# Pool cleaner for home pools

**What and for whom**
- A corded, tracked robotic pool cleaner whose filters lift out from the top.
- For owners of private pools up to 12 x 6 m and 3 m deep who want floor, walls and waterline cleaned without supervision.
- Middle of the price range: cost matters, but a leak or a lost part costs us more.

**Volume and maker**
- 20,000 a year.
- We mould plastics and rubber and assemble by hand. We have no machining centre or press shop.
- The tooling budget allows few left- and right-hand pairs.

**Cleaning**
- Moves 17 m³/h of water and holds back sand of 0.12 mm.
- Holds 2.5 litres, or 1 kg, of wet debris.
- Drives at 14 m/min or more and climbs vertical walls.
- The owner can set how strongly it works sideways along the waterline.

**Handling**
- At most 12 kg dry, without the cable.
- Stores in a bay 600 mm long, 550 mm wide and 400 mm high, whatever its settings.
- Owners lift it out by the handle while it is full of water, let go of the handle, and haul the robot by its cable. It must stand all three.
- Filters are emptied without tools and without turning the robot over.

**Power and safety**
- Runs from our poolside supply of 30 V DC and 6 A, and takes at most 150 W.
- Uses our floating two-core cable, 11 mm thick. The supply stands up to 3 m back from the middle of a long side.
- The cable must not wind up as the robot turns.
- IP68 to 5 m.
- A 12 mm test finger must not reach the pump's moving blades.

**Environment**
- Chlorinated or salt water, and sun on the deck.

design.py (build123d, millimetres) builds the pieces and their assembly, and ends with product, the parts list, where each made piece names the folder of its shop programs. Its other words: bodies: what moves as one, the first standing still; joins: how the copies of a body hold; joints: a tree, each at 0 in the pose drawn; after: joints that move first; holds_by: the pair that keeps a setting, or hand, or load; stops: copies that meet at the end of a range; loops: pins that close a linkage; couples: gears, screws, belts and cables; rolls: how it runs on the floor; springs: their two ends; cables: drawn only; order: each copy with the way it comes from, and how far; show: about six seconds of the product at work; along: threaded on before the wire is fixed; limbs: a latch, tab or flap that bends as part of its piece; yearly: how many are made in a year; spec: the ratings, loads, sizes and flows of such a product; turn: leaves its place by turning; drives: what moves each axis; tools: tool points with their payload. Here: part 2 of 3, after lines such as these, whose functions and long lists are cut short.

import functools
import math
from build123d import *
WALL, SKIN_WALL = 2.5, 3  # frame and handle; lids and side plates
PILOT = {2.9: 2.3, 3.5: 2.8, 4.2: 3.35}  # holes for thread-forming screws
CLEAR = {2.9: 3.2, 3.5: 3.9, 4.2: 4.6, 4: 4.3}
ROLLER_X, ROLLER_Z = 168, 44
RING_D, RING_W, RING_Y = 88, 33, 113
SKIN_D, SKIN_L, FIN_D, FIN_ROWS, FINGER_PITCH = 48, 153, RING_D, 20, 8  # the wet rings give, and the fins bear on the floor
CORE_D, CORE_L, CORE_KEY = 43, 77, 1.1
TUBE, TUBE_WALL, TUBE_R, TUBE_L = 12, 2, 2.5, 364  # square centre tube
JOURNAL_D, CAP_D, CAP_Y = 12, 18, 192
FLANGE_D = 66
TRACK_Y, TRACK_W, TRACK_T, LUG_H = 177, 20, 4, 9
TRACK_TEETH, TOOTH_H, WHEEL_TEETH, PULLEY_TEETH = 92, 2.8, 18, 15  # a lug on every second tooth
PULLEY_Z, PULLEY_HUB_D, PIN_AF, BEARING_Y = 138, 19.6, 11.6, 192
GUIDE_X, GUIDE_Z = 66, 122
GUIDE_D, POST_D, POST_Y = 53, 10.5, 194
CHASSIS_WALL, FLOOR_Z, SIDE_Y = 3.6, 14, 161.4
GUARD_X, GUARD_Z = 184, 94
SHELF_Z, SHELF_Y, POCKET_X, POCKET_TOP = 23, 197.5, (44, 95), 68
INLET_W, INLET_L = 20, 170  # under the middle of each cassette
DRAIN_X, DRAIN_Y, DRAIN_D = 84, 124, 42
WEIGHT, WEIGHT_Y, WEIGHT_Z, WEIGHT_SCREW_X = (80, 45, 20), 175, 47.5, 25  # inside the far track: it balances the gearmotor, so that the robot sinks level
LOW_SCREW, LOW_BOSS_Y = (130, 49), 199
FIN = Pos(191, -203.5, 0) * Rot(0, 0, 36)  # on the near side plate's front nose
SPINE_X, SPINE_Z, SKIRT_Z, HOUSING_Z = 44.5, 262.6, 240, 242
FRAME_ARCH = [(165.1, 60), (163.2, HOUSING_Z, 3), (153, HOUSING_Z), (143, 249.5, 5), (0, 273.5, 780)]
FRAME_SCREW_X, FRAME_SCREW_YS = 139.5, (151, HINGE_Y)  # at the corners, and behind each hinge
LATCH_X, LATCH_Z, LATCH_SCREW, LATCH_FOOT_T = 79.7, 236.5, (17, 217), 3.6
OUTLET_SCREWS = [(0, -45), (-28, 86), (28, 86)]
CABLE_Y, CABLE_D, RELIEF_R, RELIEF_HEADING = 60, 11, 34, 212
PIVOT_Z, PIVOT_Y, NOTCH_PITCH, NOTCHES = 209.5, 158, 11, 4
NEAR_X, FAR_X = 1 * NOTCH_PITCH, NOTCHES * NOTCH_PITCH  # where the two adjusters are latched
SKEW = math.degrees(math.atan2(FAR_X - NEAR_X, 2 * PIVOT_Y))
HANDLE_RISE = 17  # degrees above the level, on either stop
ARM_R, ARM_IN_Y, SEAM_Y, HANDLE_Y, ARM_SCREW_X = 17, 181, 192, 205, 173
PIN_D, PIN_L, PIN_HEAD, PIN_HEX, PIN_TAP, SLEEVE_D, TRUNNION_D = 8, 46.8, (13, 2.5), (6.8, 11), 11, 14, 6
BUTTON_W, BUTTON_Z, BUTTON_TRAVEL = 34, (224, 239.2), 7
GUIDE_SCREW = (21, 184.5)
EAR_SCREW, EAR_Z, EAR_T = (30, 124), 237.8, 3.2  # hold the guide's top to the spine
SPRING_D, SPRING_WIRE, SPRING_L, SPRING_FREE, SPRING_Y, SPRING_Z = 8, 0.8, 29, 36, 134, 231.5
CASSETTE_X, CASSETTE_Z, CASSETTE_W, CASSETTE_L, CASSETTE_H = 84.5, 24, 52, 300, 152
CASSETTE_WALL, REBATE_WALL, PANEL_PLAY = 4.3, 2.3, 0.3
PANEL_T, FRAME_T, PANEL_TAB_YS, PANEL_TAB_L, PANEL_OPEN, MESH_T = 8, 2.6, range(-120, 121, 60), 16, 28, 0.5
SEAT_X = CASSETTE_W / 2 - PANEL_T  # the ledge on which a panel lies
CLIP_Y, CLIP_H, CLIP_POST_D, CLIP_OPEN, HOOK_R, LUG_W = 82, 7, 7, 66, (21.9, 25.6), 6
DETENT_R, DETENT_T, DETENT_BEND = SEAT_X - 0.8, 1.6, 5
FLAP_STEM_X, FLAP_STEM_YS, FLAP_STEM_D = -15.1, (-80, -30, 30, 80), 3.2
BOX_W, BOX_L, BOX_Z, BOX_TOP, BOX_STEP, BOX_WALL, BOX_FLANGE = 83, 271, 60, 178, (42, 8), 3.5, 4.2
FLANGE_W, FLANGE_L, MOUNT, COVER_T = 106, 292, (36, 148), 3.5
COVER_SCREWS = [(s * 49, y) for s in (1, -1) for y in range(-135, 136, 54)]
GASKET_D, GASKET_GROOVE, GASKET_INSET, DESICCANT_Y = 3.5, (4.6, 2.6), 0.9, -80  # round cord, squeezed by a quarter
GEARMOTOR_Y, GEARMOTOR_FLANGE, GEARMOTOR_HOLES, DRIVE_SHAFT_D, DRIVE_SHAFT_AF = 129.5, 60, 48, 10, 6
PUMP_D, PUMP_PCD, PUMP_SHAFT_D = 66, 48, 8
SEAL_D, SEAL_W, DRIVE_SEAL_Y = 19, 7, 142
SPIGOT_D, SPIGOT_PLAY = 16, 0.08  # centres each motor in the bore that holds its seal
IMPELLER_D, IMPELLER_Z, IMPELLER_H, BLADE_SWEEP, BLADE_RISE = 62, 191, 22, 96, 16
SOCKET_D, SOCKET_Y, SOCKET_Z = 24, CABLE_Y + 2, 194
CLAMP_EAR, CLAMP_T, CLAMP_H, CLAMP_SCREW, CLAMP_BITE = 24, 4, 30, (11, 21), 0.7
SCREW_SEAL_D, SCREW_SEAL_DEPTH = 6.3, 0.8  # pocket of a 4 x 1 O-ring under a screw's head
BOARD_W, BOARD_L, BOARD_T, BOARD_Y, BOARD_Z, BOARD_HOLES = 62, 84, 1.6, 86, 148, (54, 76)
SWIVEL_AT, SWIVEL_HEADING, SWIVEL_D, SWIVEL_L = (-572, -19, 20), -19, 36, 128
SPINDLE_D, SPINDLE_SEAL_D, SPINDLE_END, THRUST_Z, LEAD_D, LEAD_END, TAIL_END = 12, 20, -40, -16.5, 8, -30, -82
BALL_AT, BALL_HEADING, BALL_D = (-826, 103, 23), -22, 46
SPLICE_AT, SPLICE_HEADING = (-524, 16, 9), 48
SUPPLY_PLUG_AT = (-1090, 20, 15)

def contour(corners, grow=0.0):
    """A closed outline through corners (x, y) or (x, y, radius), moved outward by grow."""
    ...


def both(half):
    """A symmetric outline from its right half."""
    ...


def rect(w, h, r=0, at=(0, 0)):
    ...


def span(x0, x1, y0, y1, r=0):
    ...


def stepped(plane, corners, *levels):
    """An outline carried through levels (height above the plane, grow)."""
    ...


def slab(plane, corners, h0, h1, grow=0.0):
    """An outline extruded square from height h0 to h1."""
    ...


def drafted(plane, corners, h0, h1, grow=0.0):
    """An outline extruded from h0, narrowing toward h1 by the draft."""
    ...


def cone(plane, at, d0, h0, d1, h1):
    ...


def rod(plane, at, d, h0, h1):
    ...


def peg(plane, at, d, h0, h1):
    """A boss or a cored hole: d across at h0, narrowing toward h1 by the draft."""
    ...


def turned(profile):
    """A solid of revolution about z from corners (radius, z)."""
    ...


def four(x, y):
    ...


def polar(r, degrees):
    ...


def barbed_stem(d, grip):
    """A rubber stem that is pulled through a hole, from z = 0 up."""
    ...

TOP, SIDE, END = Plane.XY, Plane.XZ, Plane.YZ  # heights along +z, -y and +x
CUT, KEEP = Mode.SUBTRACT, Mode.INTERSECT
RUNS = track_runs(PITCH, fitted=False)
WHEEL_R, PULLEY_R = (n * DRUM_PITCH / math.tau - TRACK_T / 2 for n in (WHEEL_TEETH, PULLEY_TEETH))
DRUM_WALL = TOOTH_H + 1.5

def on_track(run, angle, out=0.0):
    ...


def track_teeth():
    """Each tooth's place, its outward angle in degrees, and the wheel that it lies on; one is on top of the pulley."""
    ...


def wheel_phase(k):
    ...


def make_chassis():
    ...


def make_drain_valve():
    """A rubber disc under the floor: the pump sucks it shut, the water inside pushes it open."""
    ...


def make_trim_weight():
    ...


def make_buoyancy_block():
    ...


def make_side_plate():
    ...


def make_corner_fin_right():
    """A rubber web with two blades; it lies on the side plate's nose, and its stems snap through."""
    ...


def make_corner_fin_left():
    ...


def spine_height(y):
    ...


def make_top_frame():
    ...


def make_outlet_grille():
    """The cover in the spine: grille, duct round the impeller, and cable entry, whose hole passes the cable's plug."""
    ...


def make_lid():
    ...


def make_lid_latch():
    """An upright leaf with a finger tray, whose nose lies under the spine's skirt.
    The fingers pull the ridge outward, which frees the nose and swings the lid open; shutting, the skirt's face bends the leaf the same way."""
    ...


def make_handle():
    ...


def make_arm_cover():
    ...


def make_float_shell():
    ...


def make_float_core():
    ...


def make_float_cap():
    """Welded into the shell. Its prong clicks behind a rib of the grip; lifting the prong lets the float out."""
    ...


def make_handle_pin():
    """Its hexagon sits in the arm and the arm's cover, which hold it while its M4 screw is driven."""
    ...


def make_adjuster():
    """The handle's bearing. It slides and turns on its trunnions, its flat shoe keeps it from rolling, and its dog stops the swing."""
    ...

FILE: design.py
def make_adjuster_latch():
    """A button on a comb that holds the adjuster's upper trunnion; pushing it in frees the handle's skew."""
    z0, z1 = BUTTON_Z
    back, button = SPRING_Y + BUTTON_TRAVEL, span(-BUTTON_W / 2, BUTTON_W / 2, z0, z1, 1.5)
    with BuildPart() as latch:
        add(drafted(SIDE, button, back, 167))
        add(slab(END, [(-168, 230), (-168, 245), (-164, 245), (-164, z1)], -20, 20), mode=CUT)
        add(drafted(SIDE, button, back, SPRING_Y + SPRING_L, -2), mode=CUT)
        add([drafted(SIDE, rect(1.4, 7, at=(way * (SPRING_D / 2 + 1), SPRING_Z)), SPRING_Y + SPRING_L + 0.5, 160.5) for way in (1, -1)])
        add([drafted(SIDE, span(-51, 51, 220.3, 222.8), 148, 160.85), drafted(SIDE, span(-15, 15, 222, z0 + 1), 148, 151)])
        with GridLocations(NOTCH_PITCH, 0, 2 * NOTCHES + 1, 1):
            add(slab(TOP, both([(3.25, -162), (3.15, 3.2 - PIVOT_Y, 2.5)]), 219, 223.5), mode=CUT)
    return latch.part


def make_adjuster_guide():
    """A tray that shuts the slot and the vents off from the pump's suction, with rails for the adjuster's shoe and a seat for the latch."""
    face, back, cheek = PIVOT_Y - TRUNNION_D / 2 - 0.15, SPRING_Y - WALL, BUTTON_W / 2 + 0.2
    tray, rail = span(-54.6, 54.6, 192.7, 237.5, 6), SLEEVE_D / 2 + 0.05
    with BuildPart() as guide:
        add(drafted(SIDE, tray, SPRING_Y, 162) - drafted(SIDE, tray, 162, SPRING_Y, -1.9))
        for way in (1, -1):
            add(drafted(SIDE, span(way * cheek, way * 20, 222.9, 237), SPRING_Y, 162))
            add(drafted(SIDE, span(way * cheek, way * 20, 219, 224), SPRING_Y, 140.5))
            add([drafted(SIDE, span(way * x, way * (x + 2.2), 222.9, 236.3), SPRING_Y, 158) for x in (29, 41)])  # brackets over the comb
            add([drafted(SIDE, span(way * x, way * (x + 2.2), 219, 224), SPRING_Y, 140.5) for x in (29, 41)])  # their feet back the upper rail
        add(drafted(SIDE, span(-cheek - 0.35, cheek + 0.35, 230, 245), 163, SPRING_Y), mode=CUT)
        add([drafted(SIDE, span(-53.5, 53.5, PIVOT_Z + way * rail, PIVOT_Z + way * 10.75), SPRING_Y, face) for way in (1, -1)])
        add([drafted(SIDE, span(x - 1.1, x + 1.1, 194, 200), SPRING_Y, face - 0.5) for x in range(-44, 45, 22)])
        add(slab(END, both(FRAME_ARCH), -60, 60, -WALL - 0.2), mode=KEEP)
        add([slab(SIDE, tray, back, SPRING_Y), slab(SIDE, both([(26, 180, 4), (31, 194)]), back, SPRING_Y), peg(SIDE, (0, SPRING_Z), 5.6, SPRING_Y - 1, SPRING_Y + 9)])
        for at in ((way * GUIDE_SCREW[0], GUIDE_SCREW[1]) for way in (1, -1)):
            add([peg(SIDE, at, 7.2, SPRING_Y, 161.3), drafted(SIDE, span(at[0] - 1.1, at[0] + 1.1, at[1] + 2, 194), SPRING_Y, 160)])
            add([peg(SIDE, at, PILOT[2.9], 162, 149), peg(SIDE, at, 3.6, back - 0.5, 147)], mode=CUT)
        for x in (-EAR_SCREW[0], EAR_SCREW[0]):  # ears under the spine's bosses
            add(drafted(SIDE, rect(15, 2 * EAR_T + 0.15, at=(x, EAR_Z)), back + 1.2, EAR_SCREW[1] - 6) - slab(TOP, rect(200, 300), EAR_Z, 250))
            add(rod(TOP, (x, -EAR_SCREW[1]), CLEAR[3.5], EAR_Z - 4, EAR_Z + 1), mode=CUT)
        add(peg(SIDE, (0, SPRING_Z), 2.6, SPRING_Y - 3, SPRING_Y + 7), mode=CUT)
    return guide.part


def make_adjuster_spring():
    with BuildPart() as spring:
        with BuildSketch():
            Circle(SPRING_D / 2)
            Circle(SPRING_D / 2 - SPRING_WIRE, mode=CUT)
        extrude(amount=SPRING_L)
    return spring.part


# ================================================================ tracks and wheels: z along the axle, 0 in the track's middle
def make_track():
    def side(out):
        edges = []
        for run, following in zip(RUNS, RUNS[1:] + RUNS[:1]):
            a, b = run[2:4]
            edges += [Edge.make_three_point_arc(*[on_track(run, angle, out) for angle in (a, (a + b) / 2, b)]), Edge.make_line(on_track(run, b, out), on_track(following, following[2], out))]
        return Face(Wire(edges))

    places = [Location(at, (0, 0, angle - 90)) for at, angle, _ in track_teeth()]
    half = TRACK_T / 2
    with BuildPart() as track:
        with BuildSketch():
            add(side(half))
            add(side(-half), mode=CUT)
            with Locations(*places):
                Polygon((-2.6, 0), (-1.4, -half - TOOTH_H), (1.4, -half - TOOTH_H), (2.6, 0), align=None)
            with Locations(*places[1::2]):
                Polygon((3.6, 0), (2.2, half + LUG_H - 0.1), (-2.2, half + LUG_H - 0.1), (-3.6, 0), align=None)
        extrude(amount=TRACK_W / 2, both=True)
    return track.part


def tooth_gap(r, h0, h1):
    """A groove for one of the track's teeth, in a drum that narrows from h0 to h1."""
    floor = r - TOOTH_H - 0.25
    return stepped(TOP, [(floor, -1.7), (r + 1.7, -3.2), (r + 1.7, 3.2), (floor, 1.7)], (h0, -0.1), (h1, 0.14))


def make_track_wheel():
    r, rim = WHEEL_R, FLANGE_D / 2
    with BuildPart() as wheel:
        with BuildSketch(SIDE):
            Polygon((0, -23), (9.4, -23), (9.55, -13.5), (rim - 2.6, -13.5), (rim - 2.4, -19), (rim - 0.1, -19), (rim, -11), (r + 0.03, -11), (r - 0.2, 11), (r - DRUM_WALL, 11), (r - DRUM_WALL - 0.24, -11),
                    (9.6, -11), (9.4, 8.5), (8.1, 8.5), (8, 14.5), (JOURNAL_D / 2, 14.5), (JOURNAL_D / 2 - 0.1, 23.3), (JOURNAL_D / 2 - 0.7, 24), (0, 24), align=None)
        revolve(axis=Axis.Z)
        with PolarLocations(0, 6):
            add(drafted(TOP, span(9, r - 3.5, -1, 1), -11.5, 3))
        with PolarLocations(0, WHEEL_TEETH):
            add(tooth_gap(r, -11, 11), mode=CUT)
        add(stepped(TOP, rect(TUBE, TUBE, TUBE_R), (-23, 0.8), (-22, 0.25), (TUBE_L / 2 - TRACK_Y, -0.03)), mode=CUT)
        add([peg(TOP, (0, 0), 7.4, 24, 14), peg(TOP, (0, 0), 10, 4, 11.5)], mode=CUT)
    return wheel.part


def make_wheel_flange():
    r, rim = WHEEL_R - DRUM_WALL, FLANGE_D / 2
    with BuildPart() as flange:
        with BuildSketch(SIDE):
            Polygon((8.3, 11), (r - 2, 11), (r - 1.9, 4), (r - 0.6, 4), (r - 0.04, 5), (r + 0.04, 11), (rim - 1, 11), (rim, 12), (rim, 13.8), (rim - 0.8, 14.6), (rim - 4, 14.6), (rim - 5, 13.6), (14, 13.6), (13, 14.6), (8.3, 14.6), align=None)
        revolve(axis=Axis.Z)
    return flange.part


def make_roller_cap():
    """The roller's wet plain bearing; it snaps into the chassis arm."""
    bore = JOURNAL_D / 2 + 0.2
    with BuildPart() as cap:
        with BuildSketch(SIDE):
            Polygon((bore + 0.5, 0), (12, 0), (12, 1.3), (CAP_D / 2, 1.3), (CAP_D / 2 - 0.1, 10.8), (CAP_D / 2 - 0.8, 11.5), (0, 11.5), (0, 9.5), (bore - 0.1, 9.5), (bore, 0.5), align=None)
        revolve(axis=Axis.Z)
    return cap.part


def make_pulley():
    r, hub, seat = PULLEY_R, PULLEY_HUB_D / 2, BEARING_Y - TRACK_Y
    with BuildPart() as pulley:
        with BuildSketch(SIDE):
            Polygon((0, -18), (hub - 0.6, -18), (hub - 0.06, -17.4), (hub, -11), (10.4, -11), (10.65, 11), (r - DRUM_WALL - 0.24, 11), (r - DRUM_WALL, -11), (r - 0.2, -11), (r + 0.03, 11), (28, 11), (29, 12), (29, 14),
                    (19, 14), (18.9, seat + 9), (16.5, seat + 9), (15.9, seat + 7), (15.9, seat), (14.4, seat), (13.6, 13.8), (0, 13.8), align=None)  # seat for a 6002 bearing, 0.2 tight
        revolve(axis=Axis.Z)
        with PolarLocations(0, PULLEY_TEETH):
            add(tooth_gap(r, 11, -11), mode=CUT)
        add(stepped(TOP, rect(PIN_AF, PIN_AF, 2), (-18, 0.8), (-17, 0.4), (11, 0.1)), mode=CUT)
    return pulley.part


def make_drive_pin():
    """Couples the two flats of the gearmotor's shaft to the pulley's square socket."""
    flat = DRIVE_SHAFT_AF / 2
    with BuildPart() as pin:
        add(peg(TOP, (0, 0), 18.6, -18.3, -34) & drafted(TOP, rect(20, 2 * flat + 9), -18.3, -34))
        add(drafted(TOP, rect(PIN_AF, PIN_AF, 2), -18.3, 10.6, 0.32))
        add(peg(TOP, (0, 0), DRIVE_SHAFT_D + 0.4, -34, -20) & drafted(TOP, rect(18, 2 * flat + 0.4), -34, -20), mode=CUT)
        add([cone(TOP, (0, 0), DRIVE_SHAFT_D + 1.6, -34, 2 * flat - 1, -32), peg(TOP, (0, 0), 7, 11, -17.5)], mode=CUT)
    return pin.part


def make_guide_wheel():
    r, bore = GUIDE_D / 2, POST_D / 2 + 0.2
    with BuildPart() as wheel:
        with BuildSketch(SIDE):
            Polygon((bore + 0.5, -10.7), (r - 0.8, -10.7), (r - 0.14, -10), (r + 0.14, 16), (r - 2.2, 16), (r - 2.5, -8), (19.3, -8), (19, 15), (17.4, 15), (17.1, -8), (bore + 2.8, -8), (bore + 2.5, 16.7), (bore - 0.28, 16.7), (bore, -10.2), align=None)
        revolve(axis=Axis.Z)
    return wheel.part


# ================================================================ brush rollers
def make_roller_tube():
    with BuildPart() as tube:
        with BuildSketch():
            RectangleRounded(TUBE, TUBE, TUBE_R)
            RectangleRounded(TUBE - 2 * TUBE_WALL, TUBE - 2 * TUBE_WALL, TUBE_R - TUBE_WALL, mode=CUT)
        extrude(amount=TUBE_L / 2, both=True)
    return tube.part


def make_roller_core():
    r, h = CORE_D / 2, CORE_L / 2 - 0.02
    with BuildPart() as core:
        with BuildSketch(SIDE):
            Polygon((0, 0), (r, 0), (r - 0.6, h - 0.6), (r - 1.1, h), (r - 2.5, h), (r - 3.1, 1.25), (0, 1.25), align=None)
        revolve(axis=Axis.Z)
        add(drafted(TOP, rect(TUBE + 5.8, TUBE + 5.8, 4), 1, h))
        with PolarLocations(0, 4):
            add([drafted(TOP, span(8, r - 1.5, -1.1, 1.1), 1, h - 2), drafted(TOP, span(r - 1.5, r + CORE_KEY, -1.4, 1.4), 0, h - 2)])  # spokes, and keys for the skin
        with PolarLocations(14.7, 4, 45):  # the air leaves, and the core floods
            add(rod(TOP, (0, 0), 5, 0, 2), mode=CUT)
        add(stepped(TOP, rect(TUBE, TUBE, TUBE_R), (0, -0.04), (h - 1, 0.38), (h, 0.8)), mode=CUT)
        mirror(about=Plane.XY)
    return core.part


def make_brush_skin():
    """Rows of slit fins, which run on as low ribs that bite into the climbing ring; a bead keeps the ring on."""
    r, tip, seat, bead = SKIN_D / 2, FIN_D / 2, RING_Y - 0.3, RING_Y + RING_W
    edge = [(r - 1, 0), (tip, 0)]
    for k in range(1, int(seat / FINGER_PITCH)):
        edge += [(tip, k * FINGER_PITCH - 1), (tip - 5, k * FINGER_PITCH - 0.5), (tip - 5, k * FINGER_PITCH + 0.5), (tip, k * FINGER_PITCH + 1)]
    edge += [(tip, seat), (r + 0.9, seat), (r + 0.9, bead + 2), (r - 1, bead + 2)]
    with BuildPart() as skin:
        with BuildSketch(SIDE):
            bore = CORE_D / 2 - 0.4
            Polygon((bore, 0), (r, 0), (r, bead), (r + 1, bead + 1), (r + 1, bead + 3), (r - 0.5, SKIN_L), (bore, SKIN_L), align=None)
        revolve(axis=Axis.Z)
        with PolarLocations(0, FIN_ROWS):
            add(slab(SIDE, edge, -2, 2) & slab(TOP, [(r - 1, -1.45), (tip, -1), (tip, 1), (r - 1, 1.45)], 0, SKIN_L))
        with PolarLocations(0, 4):
            add(slab(TOP, span(bore - 1, CORE_D / 2 + CORE_KEY, -1.3, 1.3), 0, SKIN_L), mode=CUT)
    return skin.part


def make_climbing_ring():
    with BuildPart() as ring:
        with BuildSketch(SIDE):
            add(Face(contour([(SKIN_D / 2 - 0.5, 0, 3), (RING_D / 2, 0, 6), (RING_D / 2, RING_W, 6), (SKIN_D / 2 - 0.5, RING_W, 3)])))
        revolve(axis=Axis.Z)
        with PolarLocations(0, FIN_ROWS):  # a crease in the outer face at each row of fins
            add(Solid.make_loft([END.offset(x) * contour([(0, RING_W - deep), (1.2, RING_W + 1), (-1.2, RING_W + 1)]) for x, deep in ((SKIN_D / 2 - 2, 3), (RING_D / 2 - 5, 0.1))], ruled=True), mode=CUT)
    return ring.part


# ================================================================ filters: x through the panels, z = 0 under the floor
def cassette_outline():
    return span(-CASSETTE_L / 2, CASSETTE_L / 2, 0, CASSETTE_H, 8)


def cassette_openings():
    """The inlet and the holes for the flap's stems, the panels' tabs and the clips' screws, by the way in which they open."""
    slots = [slab(TOP, span(way * (SEAT_X - 0.1), way * (SEAT_X + FRAME_T + 0.1), y - PANEL_TAB_L / 2 - 0.5, y + PANEL_TAB_L / 2 + 0.5), -1, REBATE_WALL + 0.3) for way in (1, -1) for y in PANEL_TAB_YS]
    floor = [drafted(TOP, rect(INLET_W, INLET_L, 4), -1, 5), *[rod(TOP, (FLAP_STEM_X, y), FLAP_STEM_D, -1, 5) for y in FLAP_STEM_YS]]
    return {"-Z": floor + slots, "+Z": [peg(TOP, (0, y), PILOT[3.5], CASSETTE_H + CLIP_H + 1, CASSETTE_H - 3) for y in (-CLIP_Y, CLIP_Y)]}


def make_cassette():
    """A frame that fits either way round. A rib and two stays carry its top wall, the lifting loop and the clips' posts."""
    half, top = CASSETTE_W / 2, CASSETTE_H
    with BuildPart() as cassette:
        add(drafted(END, cassette_outline(), 0, half))
        add(stepped(END, cassette_outline(), (0, -CASSETTE_WALL - 0.1), (SEAT_X, 0.1 - CASSETTE_WALL)), mode=CUT)
        add(stepped(END, cassette_outline(), (SEAT_X, -REBATE_WALL), (half, 0.1 - REBATE_WALL)), mode=CUT)
        add(slab(END, span(2 - CASSETTE_L / 2, CASSETTE_L / 2 - 2, top - 17, top - 3), 0, 1.4))
        add(slab(END, both([(60, top - 1), (46, top + 22, 8)]), 0, 1.5) - slab(END, rect(72, 13.6, 6, (0, top + 9)), 0, 1.5))
        for way in (1, -1):
            add(slab(END, span(way * (INLET_L / 2 + 8), way * (INLET_L / 2 + 16), 2, top - 10), 0, 1.4))
            add(slab(TOP, span(SEAT_X, half + 1, way * CLIP_Y - LUG_W / 2 - 0.6, way * CLIP_Y + LUG_W / 2 + 0.6), top - 3, top + 1), mode=CUT)  # notch for a panel's lug
        mirror(about=Plane.YZ)
        add([rod(TOP, (0, y), CLIP_POST_D, top - 1, top + CLIP_H + 0.3) for y in (-CLIP_Y, CLIP_Y)])
        add([hole for holes in cassette_openings().values() for hole in holes], mode=CUT)
    return cassette.part


def make_filter_panel():
    """A braced frame, moulded on to the mesh; z = 0 is its face in the cassette's rebate.
    It stands on five tabs and tips outward about them once the clips have left its two lugs."""
    w, h = (size - 2 * (REBATE_WALL + PANEL_PLAY) for size in (CASSETTE_L, CASSETTE_H))
    slant, brace = math.degrees(math.atan2(w / 4 - 6, h - 14)), math.hypot(w / 4 - 6, h - 14) + 12
    with BuildPart() as panel:
        for z0, z1, rim, bar, foot in ((0, FRAME_T, 10, 4.2, 0), (FRAME_T, PANEL_T, 2.6, 2.4, 2.2)):  # flat frame, and the ribs on it
            outline = lambda r: span(-w / 2, w / 2, foot - h / 2, h / 2, r)
            bars = [Pos(k * w / 4, 0) * drafted(TOP, rect(bar, h - 2), z0, z1) for k in (-1, 0, 1)]
            bars += [Pos((k - 1.5) * w / 4, 0) * Rot(0, 0, (-1) ** k * slant) * drafted(TOP, rect(bar, brace), z0, z1) for k in range(4)]
            add(drafted(TOP, outline(5.6), z0, z1) - drafted(TOP, outline(5.6 + 0.7 * rim), z1, z0, -rim).cut(*bars))
        tab = [(1 - h / 2, 0), (-h / 2, 0), (-h / 2 - 4, 1.4), (-h / 2 - 4, FRAME_T), (1 - h / 2, FRAME_T)]
        add([slab(END, tab, x - PANEL_TAB_L / 2, x + PANEL_TAB_L / 2) for x in PANEL_TAB_YS])
        for x in (-CLIP_Y, CLIP_Y):
            add(slab(TOP, span(x - LUG_W / 2, x + LUG_W / 2, h / 2 - 1, CASSETTE_H / 2 + CLIP_H), 0, 5) & rod(SIDE, (x, -SEAT_X), 2 * HOOK_R[0] - 0.3, -100, 0))
        add(make_filter_mesh(), mode=CUT)
    return panel.part


def make_panel_clip():
    """An S-shaped turn button: its hooks pass behind a lug of each panel, and the pip on its spring finger clicks past one of the lugs."""
    inner, outer = HOOK_R
    with BuildPart() as clip:
        add(peg(TOP, (0, 0), 2 * outer, 0, CLIP_H) - peg(TOP, (0, 0), 2 * inner, CLIP_H, 0))
        add([drafted(TOP, span(0, way * 30, -way * 7, way * 7), 0, CLIP_H) for way in (1, -1)], mode=KEEP)
        add([Rot(0, 0, 15.5) * drafted(TOP, rect(60, 4), 0, CLIP_H) & peg(TOP, (0, 0), 2 * outer, 0, CLIP_H), peg(TOP, (0, 0), CLIP_POST_D + 6, 0, CLIP_H)])
        finger = peg(TOP, (0, 0), 2 * DETENT_R, 0, CLIP_H) - peg(TOP, (0, 0), 2 * (DETENT_R - DETENT_T), CLIP_H, 0)
        add([finger & slab(TOP, span(4.5, 20, -20, -4), 0, CLIP_H), drafted(TOP, span(2, 5, -DETENT_R, -4), 0, CLIP_H) & peg(TOP, (0, 0), 2 * DETENT_R, 0, CLIP_H)])
        add(peg(TOP, polar(DETENT_R, -14), 2 * DETENT_T - 0.1, 0, CLIP_H))
        add(peg(TOP, (0, 0), CLIP_POST_D + 0.4, CLIP_H, 0), mode=CUT)
    return clip.part


def mesh_outline():
    return rect(CASSETTE_L - 13, CASSETTE_H - 13, 4)


def make_filter_mesh():  # 100 micrometre polyester cloth
    with BuildPart() as mesh:
        with BuildSketch():
            add(Face(contour(mesh_outline())))
        extrude(amount=MESH_T)
    return mesh.part


def make_inlet_flap():
    """Lifts with the flow, and falls shut to keep the dirt in; z = 0 on the cassette's floor."""
    with BuildPart() as flap:
        with BuildSketch():
            with Locations((-2.2, 0)):
                RectangleRounded(31, INLET_L + 10, 3)
        extrude(amount=1.5)
        with Locations(*[Pos(FLAP_STEM_X, y, 0) * Rot(180, 0, 0) for y in FLAP_STEM_YS]):
            add(barbed_stem(FLAP_STEM_D, CASSETTE_WALL - 0.15))
    return flap.part


# ================================================================ motor unit
def box_body(wall=0.0):
    y, drop = BOX_STEP
    crown = [(-150, 40), (150, 40), (150, BOX_TOP - drop), (y + 4, BOX_TOP - drop), (y, BOX_TOP), (-150, BOX_TOP)]
    return drafted(TOP, rect(BOX_W, BOX_L, 8), BOX_Z, BOX_TOP + 1, -wall) & slab(END, crown, -60, 60, -wall)


def box_flange(h0, h1):
    return drafted(TOP, rect(FLANGE_W, FLANGE_L + 2, 6), h0, h1).fuse(*[drafted(TOP, rect(13, 20, 6, (x, y - math.copysign(3.5, y))), h0, h1) for x, y in four(*MOUNT)])


def gasket_band(h0, h1, width):
    """A band of this width along the gasket's line."""
    line = rect(BOX_W, BOX_L, 8)
    return slab(TOP, line, h0, h1, width / 2 - GASKET_INSET) - slab(TOP, line, h0, h1, -width / 2 - GASKET_INSET)


def gearmotor_screws():
    return [(x, PULLEY_Z + z) for x, z in four(GEARMOTOR_HOLES / 2, GEARMOTOR_HOLES / 2)]


def pump_screws():
    return [polar(PUMP_PCD / 2, 45 + 90 * k) for k in range(4)]


def board_screws():
    return [(x, BOARD_Y + y) for x, y in four(BOARD_HOLES[0] / 2, BOARD_HOLES[1] / 2)]


SCREW_SEAT_Y = BOX_L / 2 + 0.5


def drive_end_holes():
    return [rod(SIDE, (0, PULLEY_Z), SPIGOT_D + SPIGOT_PLAY, 136, 128.5)] + [peg(SIDE, at, CLEAR[4] + 0.05, SCREW_SEAT_Y, 128.5) for at in gearmotor_screws()]


def make_motor_box():
    deck, socket = BOX_TOP - BOX_STEP[1], (0, SOCKET_Y)
    with BuildPart() as box:
        add([box_body(), box_flange(BOX_Z, BOX_Z + BOX_FLANGE)])
        add(drafted(TOP, rect(FLANGE_W, FLANGE_L + 2, 6), BOX_Z + 4, BOX_Z + 11, -0.05) - drafted(TOP, rect(FLANGE_W, FLANGE_L + 2, 6), BOX_Z + 11, BOX_Z + 4, -2) - drafted(TOP, span(-34, 34, -160, -140), BOX_Z + 12, BOX_Z))
        add(slab(END, [(-134, BOX_Z + 3), (-134, BOX_Z + BOX_FLANGE + 0.25), (-146.8, BOX_Z + BOX_FLANGE + 0.03), (-146.8, BOX_Z + 3)], -30, 30))
        add([peg(TOP, at, 7.6, BOX_Z + 4, BOX_Z + 13) for at in COVER_SCREWS])
        add([drafted(TOP, span(way * 40, way * 52, y - 1, y + 1), BOX_Z + 4, BOX_Z + 10.5) for way in (1, -1) for y in range(-108, 109, 54)])
        add([drafted(TOP, span(math.copysign(40, x), math.copysign(47, x), y - 1.3, y + 1.3), BOX_Z + 4, BOX_Z + 12.5) for x, y in COVER_SCREWS if abs(y) < BOX_L / 2 - 8])  # tie the bosses to the wall
        add([peg(TOP, at, 10, BOX_Z + 12, BOX_Z + BOX_FLANGE) for at in four(*MOUNT)], mode=CUT)  # room for the screws' heads
        add(box_body(BOX_WALL), mode=CUT)
        add([peg(TOP, at, PILOT[3.5], BOX_Z, BOX_Z + 10.6) for at in COVER_SCREWS] + [peg(TOP, at, CLEAR[4.2] + 0.1, BOX_Z, BOX_Z + 5) for at in four(*MOUNT)], mode=CUT)
        # gearmotor: two pads inside, and two rails on which its flange slides to them; seal housing and sealed screw seats outside
        for way in (1, -1):
            add(drafted(TOP, rect(9, 30, at=(way * GEARMOTOR_HOLES / 2, -GEARMOTOR_Y)), BOX_TOP - 2, PULLEY_Z - 30) & slab(TOP, span(-40, 40, -133, -GEARMOTOR_Y), 100, BOX_TOP))
            add(drafted(TOP, span(way * 15, way * 17.4, -133, -80), BOX_TOP - 2, PULLEY_Z + GEARMOTOR_FLANGE / 2 + 0.2))
        add([peg(SIDE, (0, PULLEY_Z), 26, 133, DRIVE_SEAL_Y)] + [peg(SIDE, at, 11, 133, SCREW_SEAT_Y) for at in gearmotor_screws()])
        add([rod(SIDE, (0, PULLEY_Z), SEAL_D, DRIVE_SEAL_Y - SEAL_W, DRIVE_SEAL_Y), cone(SIDE, (0, PULLEY_Z), SEAL_D + 1.2, DRIVE_SEAL_Y, SEAL_D - 0.2, DRIVE_SEAL_Y - 0.7)], mode=CUT)
        add(drive_end_holes() + [rod(SIDE, at, SCREW_SEAL_D, SCREW_SEAT_Y - SCREW_SEAL_DEPTH, SCREW_SEAT_Y) for at in gearmotor_screws()], mode=CUT)
        # pump motor: seal housing and sealed screw seats
        add(peg(TOP, (0, 0), 26, BOX_TOP - 1, BOX_TOP + SEAL_W))
        add([rod(TOP, (0, 0), SEAL_D, BOX_TOP, BOX_TOP + SEAL_W), cone(TOP, (0, 0), SEAL_D + 1.2, BOX_TOP + SEAL_W, SEAL_D - 0.2, BOX_TOP + SEAL_W - 0.7), rod(TOP, (0, 0), SPIGOT_D + SPIGOT_PLAY, BOX_TOP + 1, 170)], mode=CUT)
        for at in pump_screws():
            add([rod(TOP, at, CLEAR[4], 170, BOX_TOP), rod(TOP, at, SCREW_SEAL_D, BOX_TOP - SCREW_SEAL_DEPTH, BOX_TOP)], mode=CUT)
        # raised socket for the cable's plug, and the clamp's posts, whose ribs lead the cable's pull into the side walls
        add([peg(TOP, socket, SOCKET_D + 7, deck - 1, SOCKET_Z)] + [peg(TOP, (way * CLAMP_EAR, SOCKET_Y), 9, deck - 1, SOCKET_Z) for way in (1, -1)])
        add(drafted(TOP, rect(BOX_W, 3, at=socket), deck - 1, SOCKET_Z) & slab(SIDE, both([(40, deck - 1), (39.8, deck + 3), (CLAMP_EAR + 3, SOCKET_Z - 1)]), -80, -40))
        add([peg(TOP, socket, SOCKET_D + 0.2, SOCKET_Z, deck), cone(TOP, socket, SOCKET_D + 2, SOCKET_Z, SOCKET_D - 0.2, SOCKET_Z - 1.6), rod(TOP, socket, 14, deck - 4, deck)], mode=CUT)
        add([peg(TOP, (way * CLAMP_EAR, SOCKET_Y), PILOT[4.2] + 0.1, SOCKET_Z, deck + 1) for way in (1, -1)], mode=CUT)
        # posts for the board
        add([peg(TOP, at, 6.6, deck - 2, BOARD_Z) for at in board_screws()])
        add([peg(TOP, at, PILOT[2.9], BOARD_Z, deck - 5) for at in board_screws()], mode=CUT)
    return box.part

def make_motor_box_cover():
    with BuildPart() as cover:
        add([box_flange(0, -COVER_T), gasket_band(-1, -GASKET_GROOVE[1] - 3, 9.4)])
        add([drafted(TOP, rect(2.4, BOX_L, at=(x, 0)), -COVER_T + 0.5, -11) for x in (-36, -12, 12, 36)])
        add([drafted(TOP, rect(88, 3.2, at=(0, way * BOX_L / 2)), -COVER_T + 0.5, -29.5) for way in (1, -1)])  # back the gasket between the corner screws
        add([drafted(TOP, rect(74, 2.4, at=(0, y)), -COVER_T + 0.5, -10.5) for y in range(-125, 126, 50)])
        add(slab(TOP, rect(BOX_W, BOX_L, 8), 0, 3, -BOX_WALL - 0.3) - slab(TOP, rect(BOX_W, BOX_L, 8), 0, 3, -BOX_WALL - 2.3))
        add(gasket_band(0, -GASKET_GROOVE[1], GASKET_GROOVE[0]), mode=CUT)
        pocket = rect(39.6, 69.6, 4, (0, DESICCANT_Y))  # pinches the desiccant
        add(drafted(TOP, pocket, 0, 9, 2.2) - drafted(TOP, pocket, 9, 0))
        add([peg(TOP, at, CLEAR[3.5], 0, -4) for at in COVER_SCREWS] + [peg(TOP, at, CLEAR[4.2], 0, -4) for at in four(*MOUNT)], mode=CUT)
    return cover.part


def make_motor_box_gasket():
    """An endless round cord of 60 Shore A, which hugs its groove's inner wall; the screws squeeze it with about 135 N each."""
    line = contour(rect(BOX_W, BOX_L, 8), (GASKET_D - GASKET_GROOVE[0]) / 2 - GASKET_INSET - 0.1)
    with BuildPart() as gasket:
        with BuildSketch(Plane(line @ 0, z_dir=line % 0)):
            Circle(GASKET_D / 2)
        sweep(path=line)
    return gasket.part


def blade(below=0.0, spread=0.0):
    """One helical blade; below and spread stretch it down and out."""
    rows = []
    for k in range(7):
        z = 2 + BLADE_RISE * k / 6
        rows.append(Rot(0, 0, -BLADE_SWEEP * k / 6) * (SIDE * contour(span(7, IMPELLER_D / 2 + spread, -below if below else z, z + (1.2 if below else 2.4)))))
    return Solid.make_loft(rows)


def make_impeller():
    with BuildPart() as impeller:
        with BuildSketch(SIDE):
            Polygon((0, 0), (7.7, 0), (7.48, IMPELLER_H - 1), (6.6, IMPELLER_H), (0, IMPELLER_H), align=None)
        revolve(axis=Axis.Z)
        with PolarLocations(0, 3):
            add([blade(), blade(below=3) & peg(TOP, (0, 0), 16, IMPELLER_H, 0)])  # under a blade, the hub's draft runs the other way
        add(peg(TOP, (0, 0), PUMP_SHAFT_D + 0.4, 0, IMPELLER_H - 3) & drafted(TOP, span(-9, 9, -9, 3.2), 0, IMPELLER_H - 3), mode=CUT)
        add([cone(TOP, (0, 0), PUMP_SHAFT_D + 1.4, 0, PUMP_SHAFT_D - 2, 1.7), rod(TOP, (0, 0), CLEAR[4], 10, IMPELLER_H)], mode=CUT)
    return impeller.part


def make_control_board():
    with BuildPart() as board:
        with BuildSketch():
            RectangleRounded(BOARD_W, BOARD_L, 2)
            with GridLocations(*BOARD_HOLES, 2, 2):
                Circle(1.6, mode=CUT)
        extrude(amount=BOARD_T)
    return board.part


def make_cable_clamp():
    """One of two like halves. Their ribs bite into the cable's jacket and their feet hold the plug down, so that no pull reaches the plug."""
    (y, z), r = CLAMP_SCREW, CABLE_D / 2
    ribs = [corner for at in (z - 5, z, z + 5) for corner in ((r, at - 1.5), (r - CLAMP_BITE, at - 0.4), (r - CLAMP_BITE, at + 0.4), (r, at + 1.5))]
    with BuildPart() as clamp:
        add([drafted(END, span(-15, 15, 0, CLAMP_H, 2), 0, CLAMP_T), turned([(0, 0), (10.4, 0), (10.4, 12.5), (r + 3, 15), (r + 3, CLAMP_H), (0, CLAMP_H)])])
        add(slab(TOP, [(0, -12), (CLAMP_EAR + 6, -7, 3), (CLAMP_EAR + 6, 7, 3), (0, 12)], 0, 5) & drafted(END, rect(30, 2 * CLAMP_T + 0.45), 0, CLAMP_EAR + 7))
        for way in (1, -1):
            add(slab(SIDE, [(2, 1), (CLAMP_EAR + 4, 1), (CLAMP_EAR + 4, CLAMP_T + 0.5), (2, 16)], -10, 10) & drafted(END, span(way * 4.6, way * 7.2, 0, 20), 2, CLAMP_EAR + 4))
        add(peg(END, (y, z), 7.6, 0, 13.5))
        add([peg(END, (y, z), PILOT[3.5], 0, 13.5), rod(END, (-y, z), CLEAR[3.5], 0, 14), peg(END, (-y, z), 7.4, 14, CLAMP_T)], mode=CUT)
        add(peg(TOP, (CLAMP_EAR, 0), CLEAR[4.2] + 0.4, 0, 5), mode=CUT)
        add([turned([(0, 0), (7.3, 0), (7.3, 12.3), (r, 13.5), *ribs, (r, CLAMP_H - 1), (r + 1, CLAMP_H), (0, CLAMP_H)]), slab(TOP, span(-20, 0, -20, 20), 0, CLAMP_H)], mode=CUT)
    return clamp.part


# ================================================================ on the cable: z along it, toward the robot
def make_swivel_body():
    r = SWIVEL_D / 2
    with BuildPart() as body:
        with BuildSketch(SIDE):
            Polygon((CABLE_D / 2, -SWIVEL_L), (7.6, -SWIVEL_L), (8.4, 1 - SWIVEL_L), (8.5, 5 - SWIVEL_L), (9.6, 5.2 - SWIVEL_L), (9.7, 14 - SWIVEL_L), (r - 3, 16 - SWIVEL_L), (r - 1, 19 - SWIVEL_L), (r, -12), (r - 2.6, -12), (r - 3.3, TAIL_END), (r - 4.6, TAIL_END), (r - 5, 19.5 - SWIVEL_L), (CABLE_D / 2 + 0.3, 17.5 - SWIVEL_L), align=None)
        revolve(axis=Axis.Z)
    return body.part


def make_swivel_cap():
    r, seal, bore = SWIVEL_D / 2, SPINDLE_SEAL_D / 2, SPINDLE_D / 2 + 0.4
    with BuildPart() as cap:
        with BuildSketch(SIDE):
            Polygon((bore, 0), (12, 0), (13, -1), (13.1, -9), (r - 1, -9), (r + 1.8, -11.5), (r + 2.15, -34), (r + 0.35, -34), (r + 0.02, -12), (14.8, -12), (14.7, THRUST_Z - 0.7),
                    (12.6, THRUST_Z - 0.7), (11.98, THRUST_Z), (11.91, THRUST_Z + 6),  # seat for a 6901 bearing; its shoulder takes the cable's pull
                    (seal + 0.5, THRUST_Z + 6), (seal + 0.03, -3 - SEAL_W), (seal - 0.07, -3), (bore, -3), align=None)
        revolve(axis=Axis.Z)
        with PolarLocations(0, 6):
            add(drafted(TOP, span(12.4, r, -1.2, 1.2), -10, -1))
    return cap.part


def make_swivel_spindle():
    """Turns with the robot's lead, which is potted in its cup; the cup's shoulder pulls on the bearing's inner ring."""
    r, bore = SPINDLE_D / 2 + 0.09, LEAD_D / 2 + 0.05
    with BuildPart() as spindle:
        with BuildSketch(SIDE):
            Polygon((bore + 0.3, 1), (r - 0.8, 1), (r - 0.19, 0), (r, THRUST_Z), (7.5, THRUST_Z), (9, THRUST_Z - 2), (9.3, SPINDLE_END), (6.9, SPINDLE_END), (6.6, THRUST_Z - 3.5), (bore, THRUST_Z - 1), align=None)
        revolve(axis=Axis.Z)
    return spindle.part


def make_cable_float():
    with BuildPart() as ball:
        with BuildSketch(SIDE):
            Ellipse(BALL_D / 2, BALL_D / 2 + 6)
            with Locations((CABLE_D / 2 - 0.3, 0)):
                Rectangle(BALL_D, 2 * BALL_D, align=(Align.MAX, Align.CENTER), mode=CUT)
        revolve(axis=Axis.Z)
        add([cone(TOP, (0, 0), 23, BALL_D / 2 + 6, 16, 19), Rot(0, 0, -25) * slab(TOP, span(-BALL_D, 0, -2, 2), -BALL_D, BALL_D)], mode=CUT)  # mouth, and the slit by which it clips on
    return ball.part


# ================================================================ bought parts
def pan_screw(d, length, head, height, point):
    with BuildPart() as screw:
        with BuildSketch(SIDE):
            Polygon((0, -length), (0.1 * d if point > 1 else 0.39 * d, -length), (d / 2, point - length), (d / 2, 0), (head / 2, 0), (head / 2, 0.55 * height), (0.32 * head, height), (0, height), align=None)
        revolve(axis=Axis.Z)
        with BuildSketch(TOP.offset(height)):
            Rectangle(0.5 * head, 0.12 * head)
            Rectangle(0.12 * head, 0.5 * head)
        extrude(amount=-0.5 * height, mode=CUT)
    return screw.part


def tapping_screw(d, length):
    return pan_screw(d, length, 1.9 * d, 0.83 * d, 0.8 * d)


def collar_screw(d, length):
    with BuildPart() as screw:
        add([tapping_screw(d, length), rod(TOP, (0, 0), 2.6 * d, 0, 0.9)])
    return screw.part


def ring(bore, outside, width):
    with BuildPart() as part:
        with BuildSketch():
            Circle(outside / 2)
            Circle(bore / 2, mode=CUT)
        extrude(amount=width)
    return part.part


def o_ring(bore, cord):
    with BuildPart() as part:
        Torus((bore + cord) / 2, cord / 2)
    return part.part


def shaft_seal(shaft, outside=SEAL_D):
    with BuildPart() as seal:
        with BuildSketch(SIDE):
            r, out = shaft / 2, outside / 2 + 0.1
            Polygon((r + 0.6, 0), (out - 0.5, 0), (out, 0.5), (out, SEAL_W), (out - 1.5, SEAL_W), (out - 1.5, 2), (r + 1.8, 2), (r + 1.5, 6), (r + 0.5, 6), (r - 0.2, 4.8), (r + 0.5, 2.5), (r - 0.15, 1), align=None)
        revolve(axis=Axis.Z)
    return seal.part


def spigot(high):
    return turned([(0, -1), (SPIGOT_D / 2, -1), (SPIGOT_D / 2, high - 0.8), (SPIGOT_D / 2 - 0.8, high), (0, high)])


def make_gearmotor():
    with BuildPart() as motor:
        with BuildSketch():
            RectangleRounded(GEARMOTOR_FLANGE, GEARMOTOR_FLANGE, 6)
        extrude(amount=-9)
        add(spigot(5))
        add(turned([(0, -9), (27, -9), (27, -38), (29, -38), (29, -84), (27, -86), (12, -86), (11, -91), (0, -91)]))
        add([slab(TOP, rect(5, 3, at=(x, -18)), -91, -85) for x in (-8, 8)])  # terminals
        add([rod(TOP, (0, 0), DRIVE_SHAFT_D + 0.1, -20, 5), rod(TOP, (0, 0), 20.1, -14.1, -8)] + [rod(TOP, at, 4, -9, 0) for at in four(GEARMOTOR_HOLES / 2, GEARMOTOR_HOLES / 2)], mode=CUT)
    return motor.part


def make_gearmotor_shaft():
    with BuildPart() as shaft:
        add(turned([(0, -14), (10, -14), (10, -8.1), (DRIVE_SHAFT_D / 2, -8.1), (DRIVE_SHAFT_D / 2, 26.5), (DRIVE_SHAFT_D / 2 - 0.7, 27.2), (0, 27.2)]))
        flat = DRIVE_SHAFT_AF / 2  # the flats run out on a slope, over which the seal's lips pass
        add([slab(END, [(way * flat, 28), (way * flat, 14.2), (way * 6, 12.2), (way * 6, 28)], -6, 6) for way in (1, -1)], mode=CUT)
    return shaft.part


def make_pump_motor():
    r = PUMP_D / 2
    with BuildPart() as motor:
        add([turned([(0, 0), (r - 1, 0), (r, -1), (r, -94), (r - 2, -97), (13, -97), (12, -105), (0, -105)]), spigot(3.2)])
        with Locations(Rot(0, 0, 45), Rot(0, 0, 225)):  # brush holders with their terminals
            add(slab(TOP, span(11, 39, -5, 5), -104, -96))
        add([rod(TOP, (0, 0), PUMP_SHAFT_D + 0.1, -90, 4), rod(TOP, (0, 0), 42, -74.1, -17.9)] + [rod(TOP, at, 4, -10, 0) for at in pump_screws()], mode=CUT)
    return motor.part


PUMP_SHAFT_END = IMPELLER_Z + IMPELLER_H - 3 - (BOX_TOP - BOX_WALL)


def make_pump_rotor():
    r = PUMP_SHAFT_D / 2
    with BuildPart() as rotor:
        add(turned([(0, -89), (r, -89), (r, -74), (20.5, -74), (20.5, -18), (r, -18), (r, PUMP_SHAFT_END - 0.5), (r - 0.5, PUMP_SHAFT_END), (0, PUMP_SHAFT_END)]))
        add([slab(TOP, span(-6, 6, 3, 6), PUMP_SHAFT_END - 19.5, PUMP_SHAFT_END), rod(TOP, (0, 0), 4, PUMP_SHAFT_END - 12, PUMP_SHAFT_END)], mode=CUT)
    return rotor.part


def make_socket_insert():
    with BuildPart() as insert:
        add(turned([(0, -8), (6.5, -8), (7.04, -7.4), (7.04, 0), (10, 0), (10, 2), (0, 2)]))
        add([rod(TOP, (x, 0), 2.4, -12, 9) for x in (-3.5, 3.5)] + [slab(TOP, rect(2, 3, at=(0, 6)), 1, 9)])  # two pins and the key
    return insert.part


def make_cable_plug():
    r, top = SOCKET_D / 2 - 0.15, SOCKET_Z - BOX_TOP + BOX_STEP[1]
    with BuildPart() as plug:
        add(turned([(0, 2), (r - 1, 2), (r, 3), (r, 13), (10.35, 13), (10.35, 15.7), (r, 15.7), (r, top), (7, top), (6.5, top + 12), (0, top + 12)]))
        add([rod(TOP, (x, 0), 2.4, 2, 9.5) for x in (-3.5, 3.5)] + [slab(TOP, rect(2.3, 3.3, at=(0, 6)), 2, 9.5)], mode=CUT)
    return plug.part


def relief_axis(degrees):
    """The cable's line inside the strain relief, which bends toward +x."""
    a = math.radians(degrees)
    return Vector(RELIEF_R * (1 - math.cos(a)), 0, RELIEF_R * math.sin(a) - 1), Vector(math.sin(a), 0, math.cos(a))


def make_strain_relief():
    coil = []
    for k in range(49):
        at, along = relief_axis(4 + 76 * k / 48)
        x, y = polar(CABLE_D / 2 + 3, 30 * k)
        coil.append(at + Vector(0, y, 0) + Vector(along.Z, 0, -along.X) * x)
    path = Edge.make_spline(coil)
    with BuildPart() as relief:
        add(turned([(6.5, -7), (12, -7), (13.6, -3.8), (13.6, -3), (13, -3), (13, 0), (15.5, 0), (15.5, 2, 1), (10, 3.5), (6.5, 3.5)]))
        add(Solid.sweep(Face(Wire.make_circle(2.7, Plane(path @ 0, z_dir=path % 0))), Wire([path])))
        end = Plane(relief_axis(80)[0], z_dir=relief_axis(80)[1])
        add(rod(end, (0, 0), 23, -3.2, 4) - rod(end, (0, 0), CABLE_D + 0.2, -3.2, 4))
    return relief.part


def make_slip_ring():
    with BuildPart() as case:
        add(turned([(0, TAIL_END), (14.1, TAIL_END), (14.55, TAIL_END + 0.5), (14.55, -72), (12, -72), (12, SPINDLE_END - 1.5), (4.05, SPINDLE_END - 1.5), (4.05, -48), (8.1, -48), (8.1, -72.1), (0, -72.1)]))
    return case.part


def make_slip_ring_rotor():
    with BuildPart() as rotor:
        add(turned([(0, -72), (8, -72), (8, -48.1), (4, -48.1), (4, LEAD_END - 0.5), (3.5, LEAD_END), (0, LEAD_END)]))
    return rotor.part


def make_swivel_potting():
    """Seals the swivel's tail round the cable's ends, grips the jacket, and bonds the slip ring, which is set into it wet."""
    r, bore = SWIVEL_D / 2 - 0.03, (CABLE_D - 0.4) / 2
    with BuildPart() as resin:
        add(turned([(bore, 17.55 - SWIVEL_L), (CABLE_D / 2 + 0.3, 17.55 - SWIVEL_L), (r - 5, 19.55 - SWIVEL_L), (r - 4.6, TAIL_END - 0.05), (bore, TAIL_END - 0.05)]))
    return resin.part


def make_spindle_potting():
    """Grips the lead's jacket, seals its joints to the slip ring's rotor, and drives that rotor, which is set into it wet."""
    r = LEAD_D / 2
    with BuildPart() as resin:
        add(turned([(r - 0.2, THRUST_Z - 1.05), (r + 0.03, THRUST_Z - 1.05), (6.57, THRUST_Z - 3.53), (6.87, SPINDLE_END), (r + 0.03, SPINDLE_END), (r + 0.03, LEAD_END + 0.05), (r - 0.2, LEAD_END + 0.05)]))
    return resin.part


def make_supply_plug():
    with BuildPart() as plug:
        add(turned([(0, 0), (7, 0), (10, -24), (15, -26), (15, -48), (11, -48), (11, -60), (9, -60), (9, -50), (0, -50)]))
        add([rod(TOP, (x, 0), 2.4, -58, -49) for x in (-3.5, 3.5)] + [slab(TOP, rect(2, 2, at=(0, 8.5)), -60, -49)])
    return plug.part


def make_splice():
    with BuildPart() as splice:
        add(turned([(0, -22), (5, -22), (6.8, -17), (6.8, 20), (6, 22), (0, 22)]))
    return splice.part


def make_desiccant():
    with BuildPart() as sachet:
        add(stepped(TOP, rect(40, 70, 4), (0, -3), (3, 0), (7, 0), (10, -3)))
    return sachet.part


# ================================================================ places
HALF_TURN = Rot(0, 0, 180)
ENDS = SIDES = (Location(), HALF_TURN)  # front and rear; near and far
DOWN = Rot(180, 0, 0)


def axle(x, z, y, angle=0.0):
    """A piece's z along an axle, pointing outward at y; its x at angle from the robot's +x toward +z."""
    return Pos(x, y, z) * Rot(0, -angle, 0) * Rot(math.copysign(90, -y), 0, 0)


def lying(at, heading):
    return Pos(*at) * Rot(0, 0, heading) * Rot(0, 90, 0)


def point(place, *at):
    return [round(v, 2) for v in (place * Pos(*at)).position]


def direction(place, *along):
    return [round(v, 5) for v in (place * Pos(*along)).position - place.position]


HANDLE = Pos((NEAR_X + FAR_X) / 2, 0, PIVOT_Z) * Rot(0, 0, 180 - SKEW) * Rot(0, -HANDLE_RISE, 0)
HANDLE_ENDS = (HANDLE * DOWN, HANDLE)  # near, far
ADJUSTERS = (Pos(NEAR_X, -PIVOT_Y, PIVOT_Z) * Rot(0, 0, -SKEW), Pos(FAR_X, PIVOT_Y, PIVOT_Z) * Rot(0, 0, -SKEW) * DOWN)
CASSETTES = [end * Pos(CASSETTE_X, 0, CASSETTE_Z) for end in ENDS]
PANELS = [c * side * Pos(SEAT_X, 0, CASSETTE_H / 2) * Location(END) for c in CASSETTES for side in SIDES]
CLIPS = [c * side * Pos(0, CLIP_Y, CASSETTE_H) for c in CASSETTES for side in SIDES]
CLAMPS = [Pos(0, SOCKET_Y, SOCKET_Z) * side for side in SIDES]
ROLLER_ENDS = [(way * ROLLER_X, wheel_phase(k), s) for way, k in ((1, 2), (-1, 3)) for s in (-1, 1)]
GUIDES = [(way * GUIDE_X, s) for s in (-1, 1) for way in (1, -1)]
GEARMOTOR = axle(0, PULLEY_Z, -GEARMOTOR_Y)
PUMP = Pos(0, 0, BOX_TOP - BOX_WALL)
SOCKET = Pos(0, SOCKET_Y, BOX_TOP - BOX_STEP[1])
BOARD = Pos(0, BOARD_Y, BOARD_Z) * DOWN
RELIEF = Pos(0, CABLE_Y, SPINE_Z - 0.6) * Rot(0, 0, RELIEF_HEADING)
SWIVEL, BALL, SPLICE, SUPPLY_PLUG = lying(SWIVEL_AT, SWIVEL_HEADING), lying(BALL_AT, BALL_HEADING), lying(SPLICE_AT, SPLICE_HEADING), lying(SUPPLY_PLUG_AT, 30)
MOTOR_SEATS = [axle(x, z, -SCREW_SEAT_Y) for x, z in gearmotor_screws()] + [Pos(x, y, BOX_TOP) for x, y in pump_screws()]

if __name__ == "__main__":
    (plate, valve, block, lid, latch, arm_cover, shell, core, cap, pin, adjuster, button, guide, spring) = (
        make_side_plate(), make_drain_valve(), make_buoyancy_block(), make_lid(), make_lid_latch(), make_arm_cover(),
        make_float_shell(), make_float_core(), make_float_cap(), make_handle_pin(), make_adjuster(), make_adjuster_latch(), make_adjuster_guide(), make_adjuster_spring())
    (track, wheel, flange, roller_cap, pulley, guide_wheel, tube, roller_core, skin, foam_ring, cassette, panel, mesh, flap) = (
        make_track(), make_track_wheel(), make_wheel_flange(), make_roller_cap(), make_pulley(), make_guide_wheel(), make_roller_tube(), make_roller_core(),
        make_brush_skin(), make_climbing_ring(), make_cassette(), make_filter_panel(), make_filter_mesh(), make_inlet_flap())
    clip, clamp, clip_screw = make_panel_clip(), make_cable_clamp(), collar_screw(3.5, 9.5)
    st42x13, st42x16, st42x19, st42x32 = (tapping_screw(4.2, length) for length in (13, 16, 19, 32))
    st35x95, st35x13, st35x16, st29x95, st29x13 = (tapping_screw(*size) for size in ((3.5, 9.5), (3.5, 13), (3.5, 16), (2.9, 9.5), (2.9, 13)))
    m4x12, screw_seal, inner_ring, outer_ring = pan_screw(4, 12, 8, 3.1, 0.5), o_ring(4, 1), ring(15, 20.4, 9), ring(20.5, 32, 9)
    assembly = Compound(children=[
        Location() * make_chassis(),  # Chassis-1
        *[Pos(x, y, FLOOR_Z) * valve for x, y in four(DRAIN_X, DRAIN_Y)],  # Drain valve
        axle(0, WEIGHT_Z, WEIGHT_Y) * make_trim_weight(),  # Trim weight-1
        *[axle(way * WEIGHT_SCREW_X, WEIGHT_Z, WEIGHT_Y + WEIGHT[2]) * st42x32 for way in (1, -1)],  # Weight screw
        *[axle(x, (SHELF_Z + POCKET_TOP) / 2, y) * block for x, y in four(sum(POCKET_X) / 2, SIDE_Y)],  # Buoyancy block
        *[side * plate for side in SIDES],  # Side plate
        FIN * make_corner_fin_right(),  # Corner fin right-1
        Pos(-FIN.position.X, FIN.position.Y, 0) * Rot(0, 0, -FIN.orientation.Z) * make_corner_fin_left(),  # Corner fin left-1
        *[side * axle(way * x, z, -y - WALL) * st42x16 for side in SIDES for way in (1, -1) for (x, z), y in (((GUIDE_X, GUIDE_Z), POST_Y), (LOW_SCREW, LOW_BOSS_Y))],  # Plate screw
        Location() * make_top_frame(),  # Top frame-1
        *[Pos(x, y, GUARD_Z - 3) * DOWN * st42x16 for across in FRAME_SCREW_YS for x, y in four(FRAME_SCREW_X, across)],  # Frame screw
        Location() * make_outlet_grille(),  # Outlet grille-1
        *[Pos(x, y, spine_height(y) - 1.2) * st35x95 for x, y in OUTLET_SCREWS],  # Grille screw
        *[end * lid for end in ENDS],  # Lid
        *[end * latch for end in ENDS],  # Lid latch
        *[end * Pos(LATCH_X - LATCH_FOOT_T + 0.15, way * LATCH_SCREW[0], LATCH_SCREW[1]) * Rot(0, -90, 0) * st35x13 for end in ENDS for way in (1, -1)],  # Latch screw
        HANDLE * make_handle(),  # Handle-1
        *[end * arm_cover for end in HANDLE_ENDS],  # Arm cover
        *[end * axle(ARM_SCREW_X, 0, -SEAM_Y - 3) * st42x13 for end in HANDLE_ENDS],  # Arm screw
        *[end * axle(0, 0, -SEAM_Y - 3) * m4x12 for end in HANDLE_ENDS],  # Pivot screw
        *[end * axle(0, 0, -SEAM_Y) * pin for end in HANDLE_ENDS],  # Handle pin
        *[end * shell for end in HANDLE_ENDS],  # Float shell
        *[end * core for end in HANDLE_ENDS],  # Float core
        *[end * cap for end in HANDLE_ENDS],  # Float cap
        *[place * adjuster for place in ADJUSTERS],  # Adjuster
        *[side * button for side in SIDES],  # Adjuster latch
        *[side * guide for side in SIDES],  # Adjuster guide
        *[side * axle(0, SPRING_Z, -SPRING_Y) * spring for side in SIDES],  # Adjuster spring
        *[side * axle(way * GUIDE_SCREW[0], GUIDE_SCREW[1], -163.85) * st29x13 for side in SIDES for way in (1, -1)],  # Guide screw
        *[side * Pos(way * EAR_SCREW[0], -EAR_SCREW[1], EAR_Z - EAR_T) * DOWN * st35x13 for side in SIDES for way in (1, -1)],  # Ear screw
        *[Pos(0, s * TRACK_Y, 0) * Location(SIDE) * track for s in (-1, 1)],  # Track
        *[axle(0, PULLEY_Z, s * TRACK_Y, 90) * pulley for s in (-1, 1)],  # Pulley
        axle(0, PULLEY_Z, -TRACK_Y, 90) * make_drive_pin(),  # Drive pin-1
        *[axle(0, PULLEY_Z, s * BEARING_Y) * inner_ring for s in (-1, 1)],  # Bearing inner ring
        *[axle(0, PULLEY_Z, s * BEARING_Y) * outer_ring for s in (-1, 1)],  # Bearing outer ring
        *[axle(x, GUIDE_Z, s * TRACK_Y) * guide_wheel for x, s in GUIDES],  # Guide wheel
        *[axle(x, ROLLER_Z, s * TRACK_Y, phase) * wheel for x, phase, s in ROLLER_ENDS],  # Track wheel
        *[axle(x, ROLLER_Z, s * TRACK_Y, phase) * flange for x, phase, s in ROLLER_ENDS],  # Wheel flange
        *[axle(x, ROLLER_Z, s * CAP_Y) * roller_cap for x, phase, s in ROLLER_ENDS],  # Roller cap
        *[axle(x, ROLLER_Z, 0, phase) * tube for x, phase, s in ROLLER_ENDS[::2]],  # Roller tube
        *[axle(x, ROLLER_Z, s * k * CORE_L, phase) * roller_core for x, phase, s in ROLLER_ENDS for k in (0.5, 1.5)],  # Roller core
        *[axle(x, ROLLER_Z, s * 0.1, phase) * skin for x, phase, s in ROLLER_ENDS],  # Brush skin
        *[axle(x, ROLLER_Z, s * RING_Y) * foam_ring for x, phase, s in ROLLER_ENDS],  # Climbing ring
        *[place * cassette for place in CASSETTES],  # Cassette
        *[place * panel for place in PANELS],  # Filter panel
        *[place * mesh for place in PANELS],  # Filter mesh
        *[place * clip for place in CLIPS],  # Panel clip
        *[place * Pos(0, 0, CLIP_H + 0.3) * clip_screw for place in CLIPS],  # Clip screw
        *[place * Pos(0, 0, CASSETTE_WALL) * flap for place in CASSETTES],  # Inlet flap
        Location() * make_motor_box(),  # Motor box-1
        Pos(0, 0, BOX_Z) * make_motor_box_cover(),  # Motor box cover-1
        Pos(0, 0, BOX_Z - GASKET_GROOVE[1] / 2) * make_motor_box_gasket(),  # Motor box gasket-1
        *[Pos(x, y, BOX_Z - COVER_T) * DOWN * st35x13 for x, y in COVER_SCREWS],  # Cover screw
        *[Pos(x, y, BOX_Z + BOX_FLANGE) * st42x19 for x, y in four(*MOUNT)],  # Mount screw
        GEARMOTOR * make_gearmotor(),  # Gearmotor-1
        GEARMOTOR * Rot(0, 0, 90) * make_gearmotor_shaft(),  # Gearmotor shaft-1
        PUMP * make_pump_motor(),  # Pump motor-1
        PUMP * make_pump_rotor(),  # Pump rotor-1
        *[seat * Pos(0, 0, -SCREW_SEAL_DEPTH / 2) * screw_seal for seat in MOTOR_SEATS],  # Screw seal
        *[seat * m4x12 for seat in MOTOR_SEATS],  # Motor screw
        axle(0, PULLEY_Z, SEAL_W - DRIVE_SEAL_Y) * shaft_seal(DRIVE_SHAFT_D),  # Drive seal-1
        Pos(0, 0, BOX_TOP) * shaft_seal(PUMP_SHAFT_D),  # Pump seal-1
        Pos(0, 0, IMPELLER_Z) * make_impeller(),  # Impeller-1
        Pos(0, 0, IMPELLER_Z + IMPELLER_H) * m4x12,  # Impeller screw-1
        BOARD * make_control_board(),  # Control board-1
        *[Pos(x, y, BOARD_Z - BOARD_T) * DOWN * st29x95 for x, y in board_screws()],  # Board screw
        Pos(0, DESICCANT_Y, BOX_Z) * make_desiccant(),  # Desiccant-1
        SOCKET * make_socket_insert(),  # Socket insert-1
        SOCKET * make_cable_plug(),  # Cable plug-1
        SOCKET * Pos(0, 0, 14.35) * o_ring(20.5, 2),  # Plug seal-1
        *[place * clamp for place in CLAMPS],  # Cable clamp
        *[place * Pos(CLAMP_T, -CLAMP_SCREW[0], CLAMP_SCREW[1]) * Rot(0, 90, 0) * st35x16 for place in CLAMPS],  # Clamp screw
        *[place * Pos(CLAMP_EAR, 0, CLAMP_T) * st42x19 for place in CLAMPS],  # Anchor screw
        RELIEF * make_strain_relief(),  # Strain relief-1
        SWIVEL * make_swivel_body(),  # Swivel body-1
        SWIVEL * make_swivel_cap(),  # Swivel cap-1
        SWIVEL * make_swivel_potting(),  # Swivel potting-1
        SWIVEL * make_slip_ring(),  # Slip ring-1
        SWIVEL * make_slip_ring_rotor(),  # Slip ring rotor-1
        SWIVEL * make_swivel_spindle(),  # Swivel spindle-1
        SWIVEL * make_spindle_potting(),  # Spindle potting-1
        SWIVEL * Pos(0, 0, THRUST_Z) * ring(SPINDLE_D, 15.8, 6),  # Swivel bearing inner ring-1
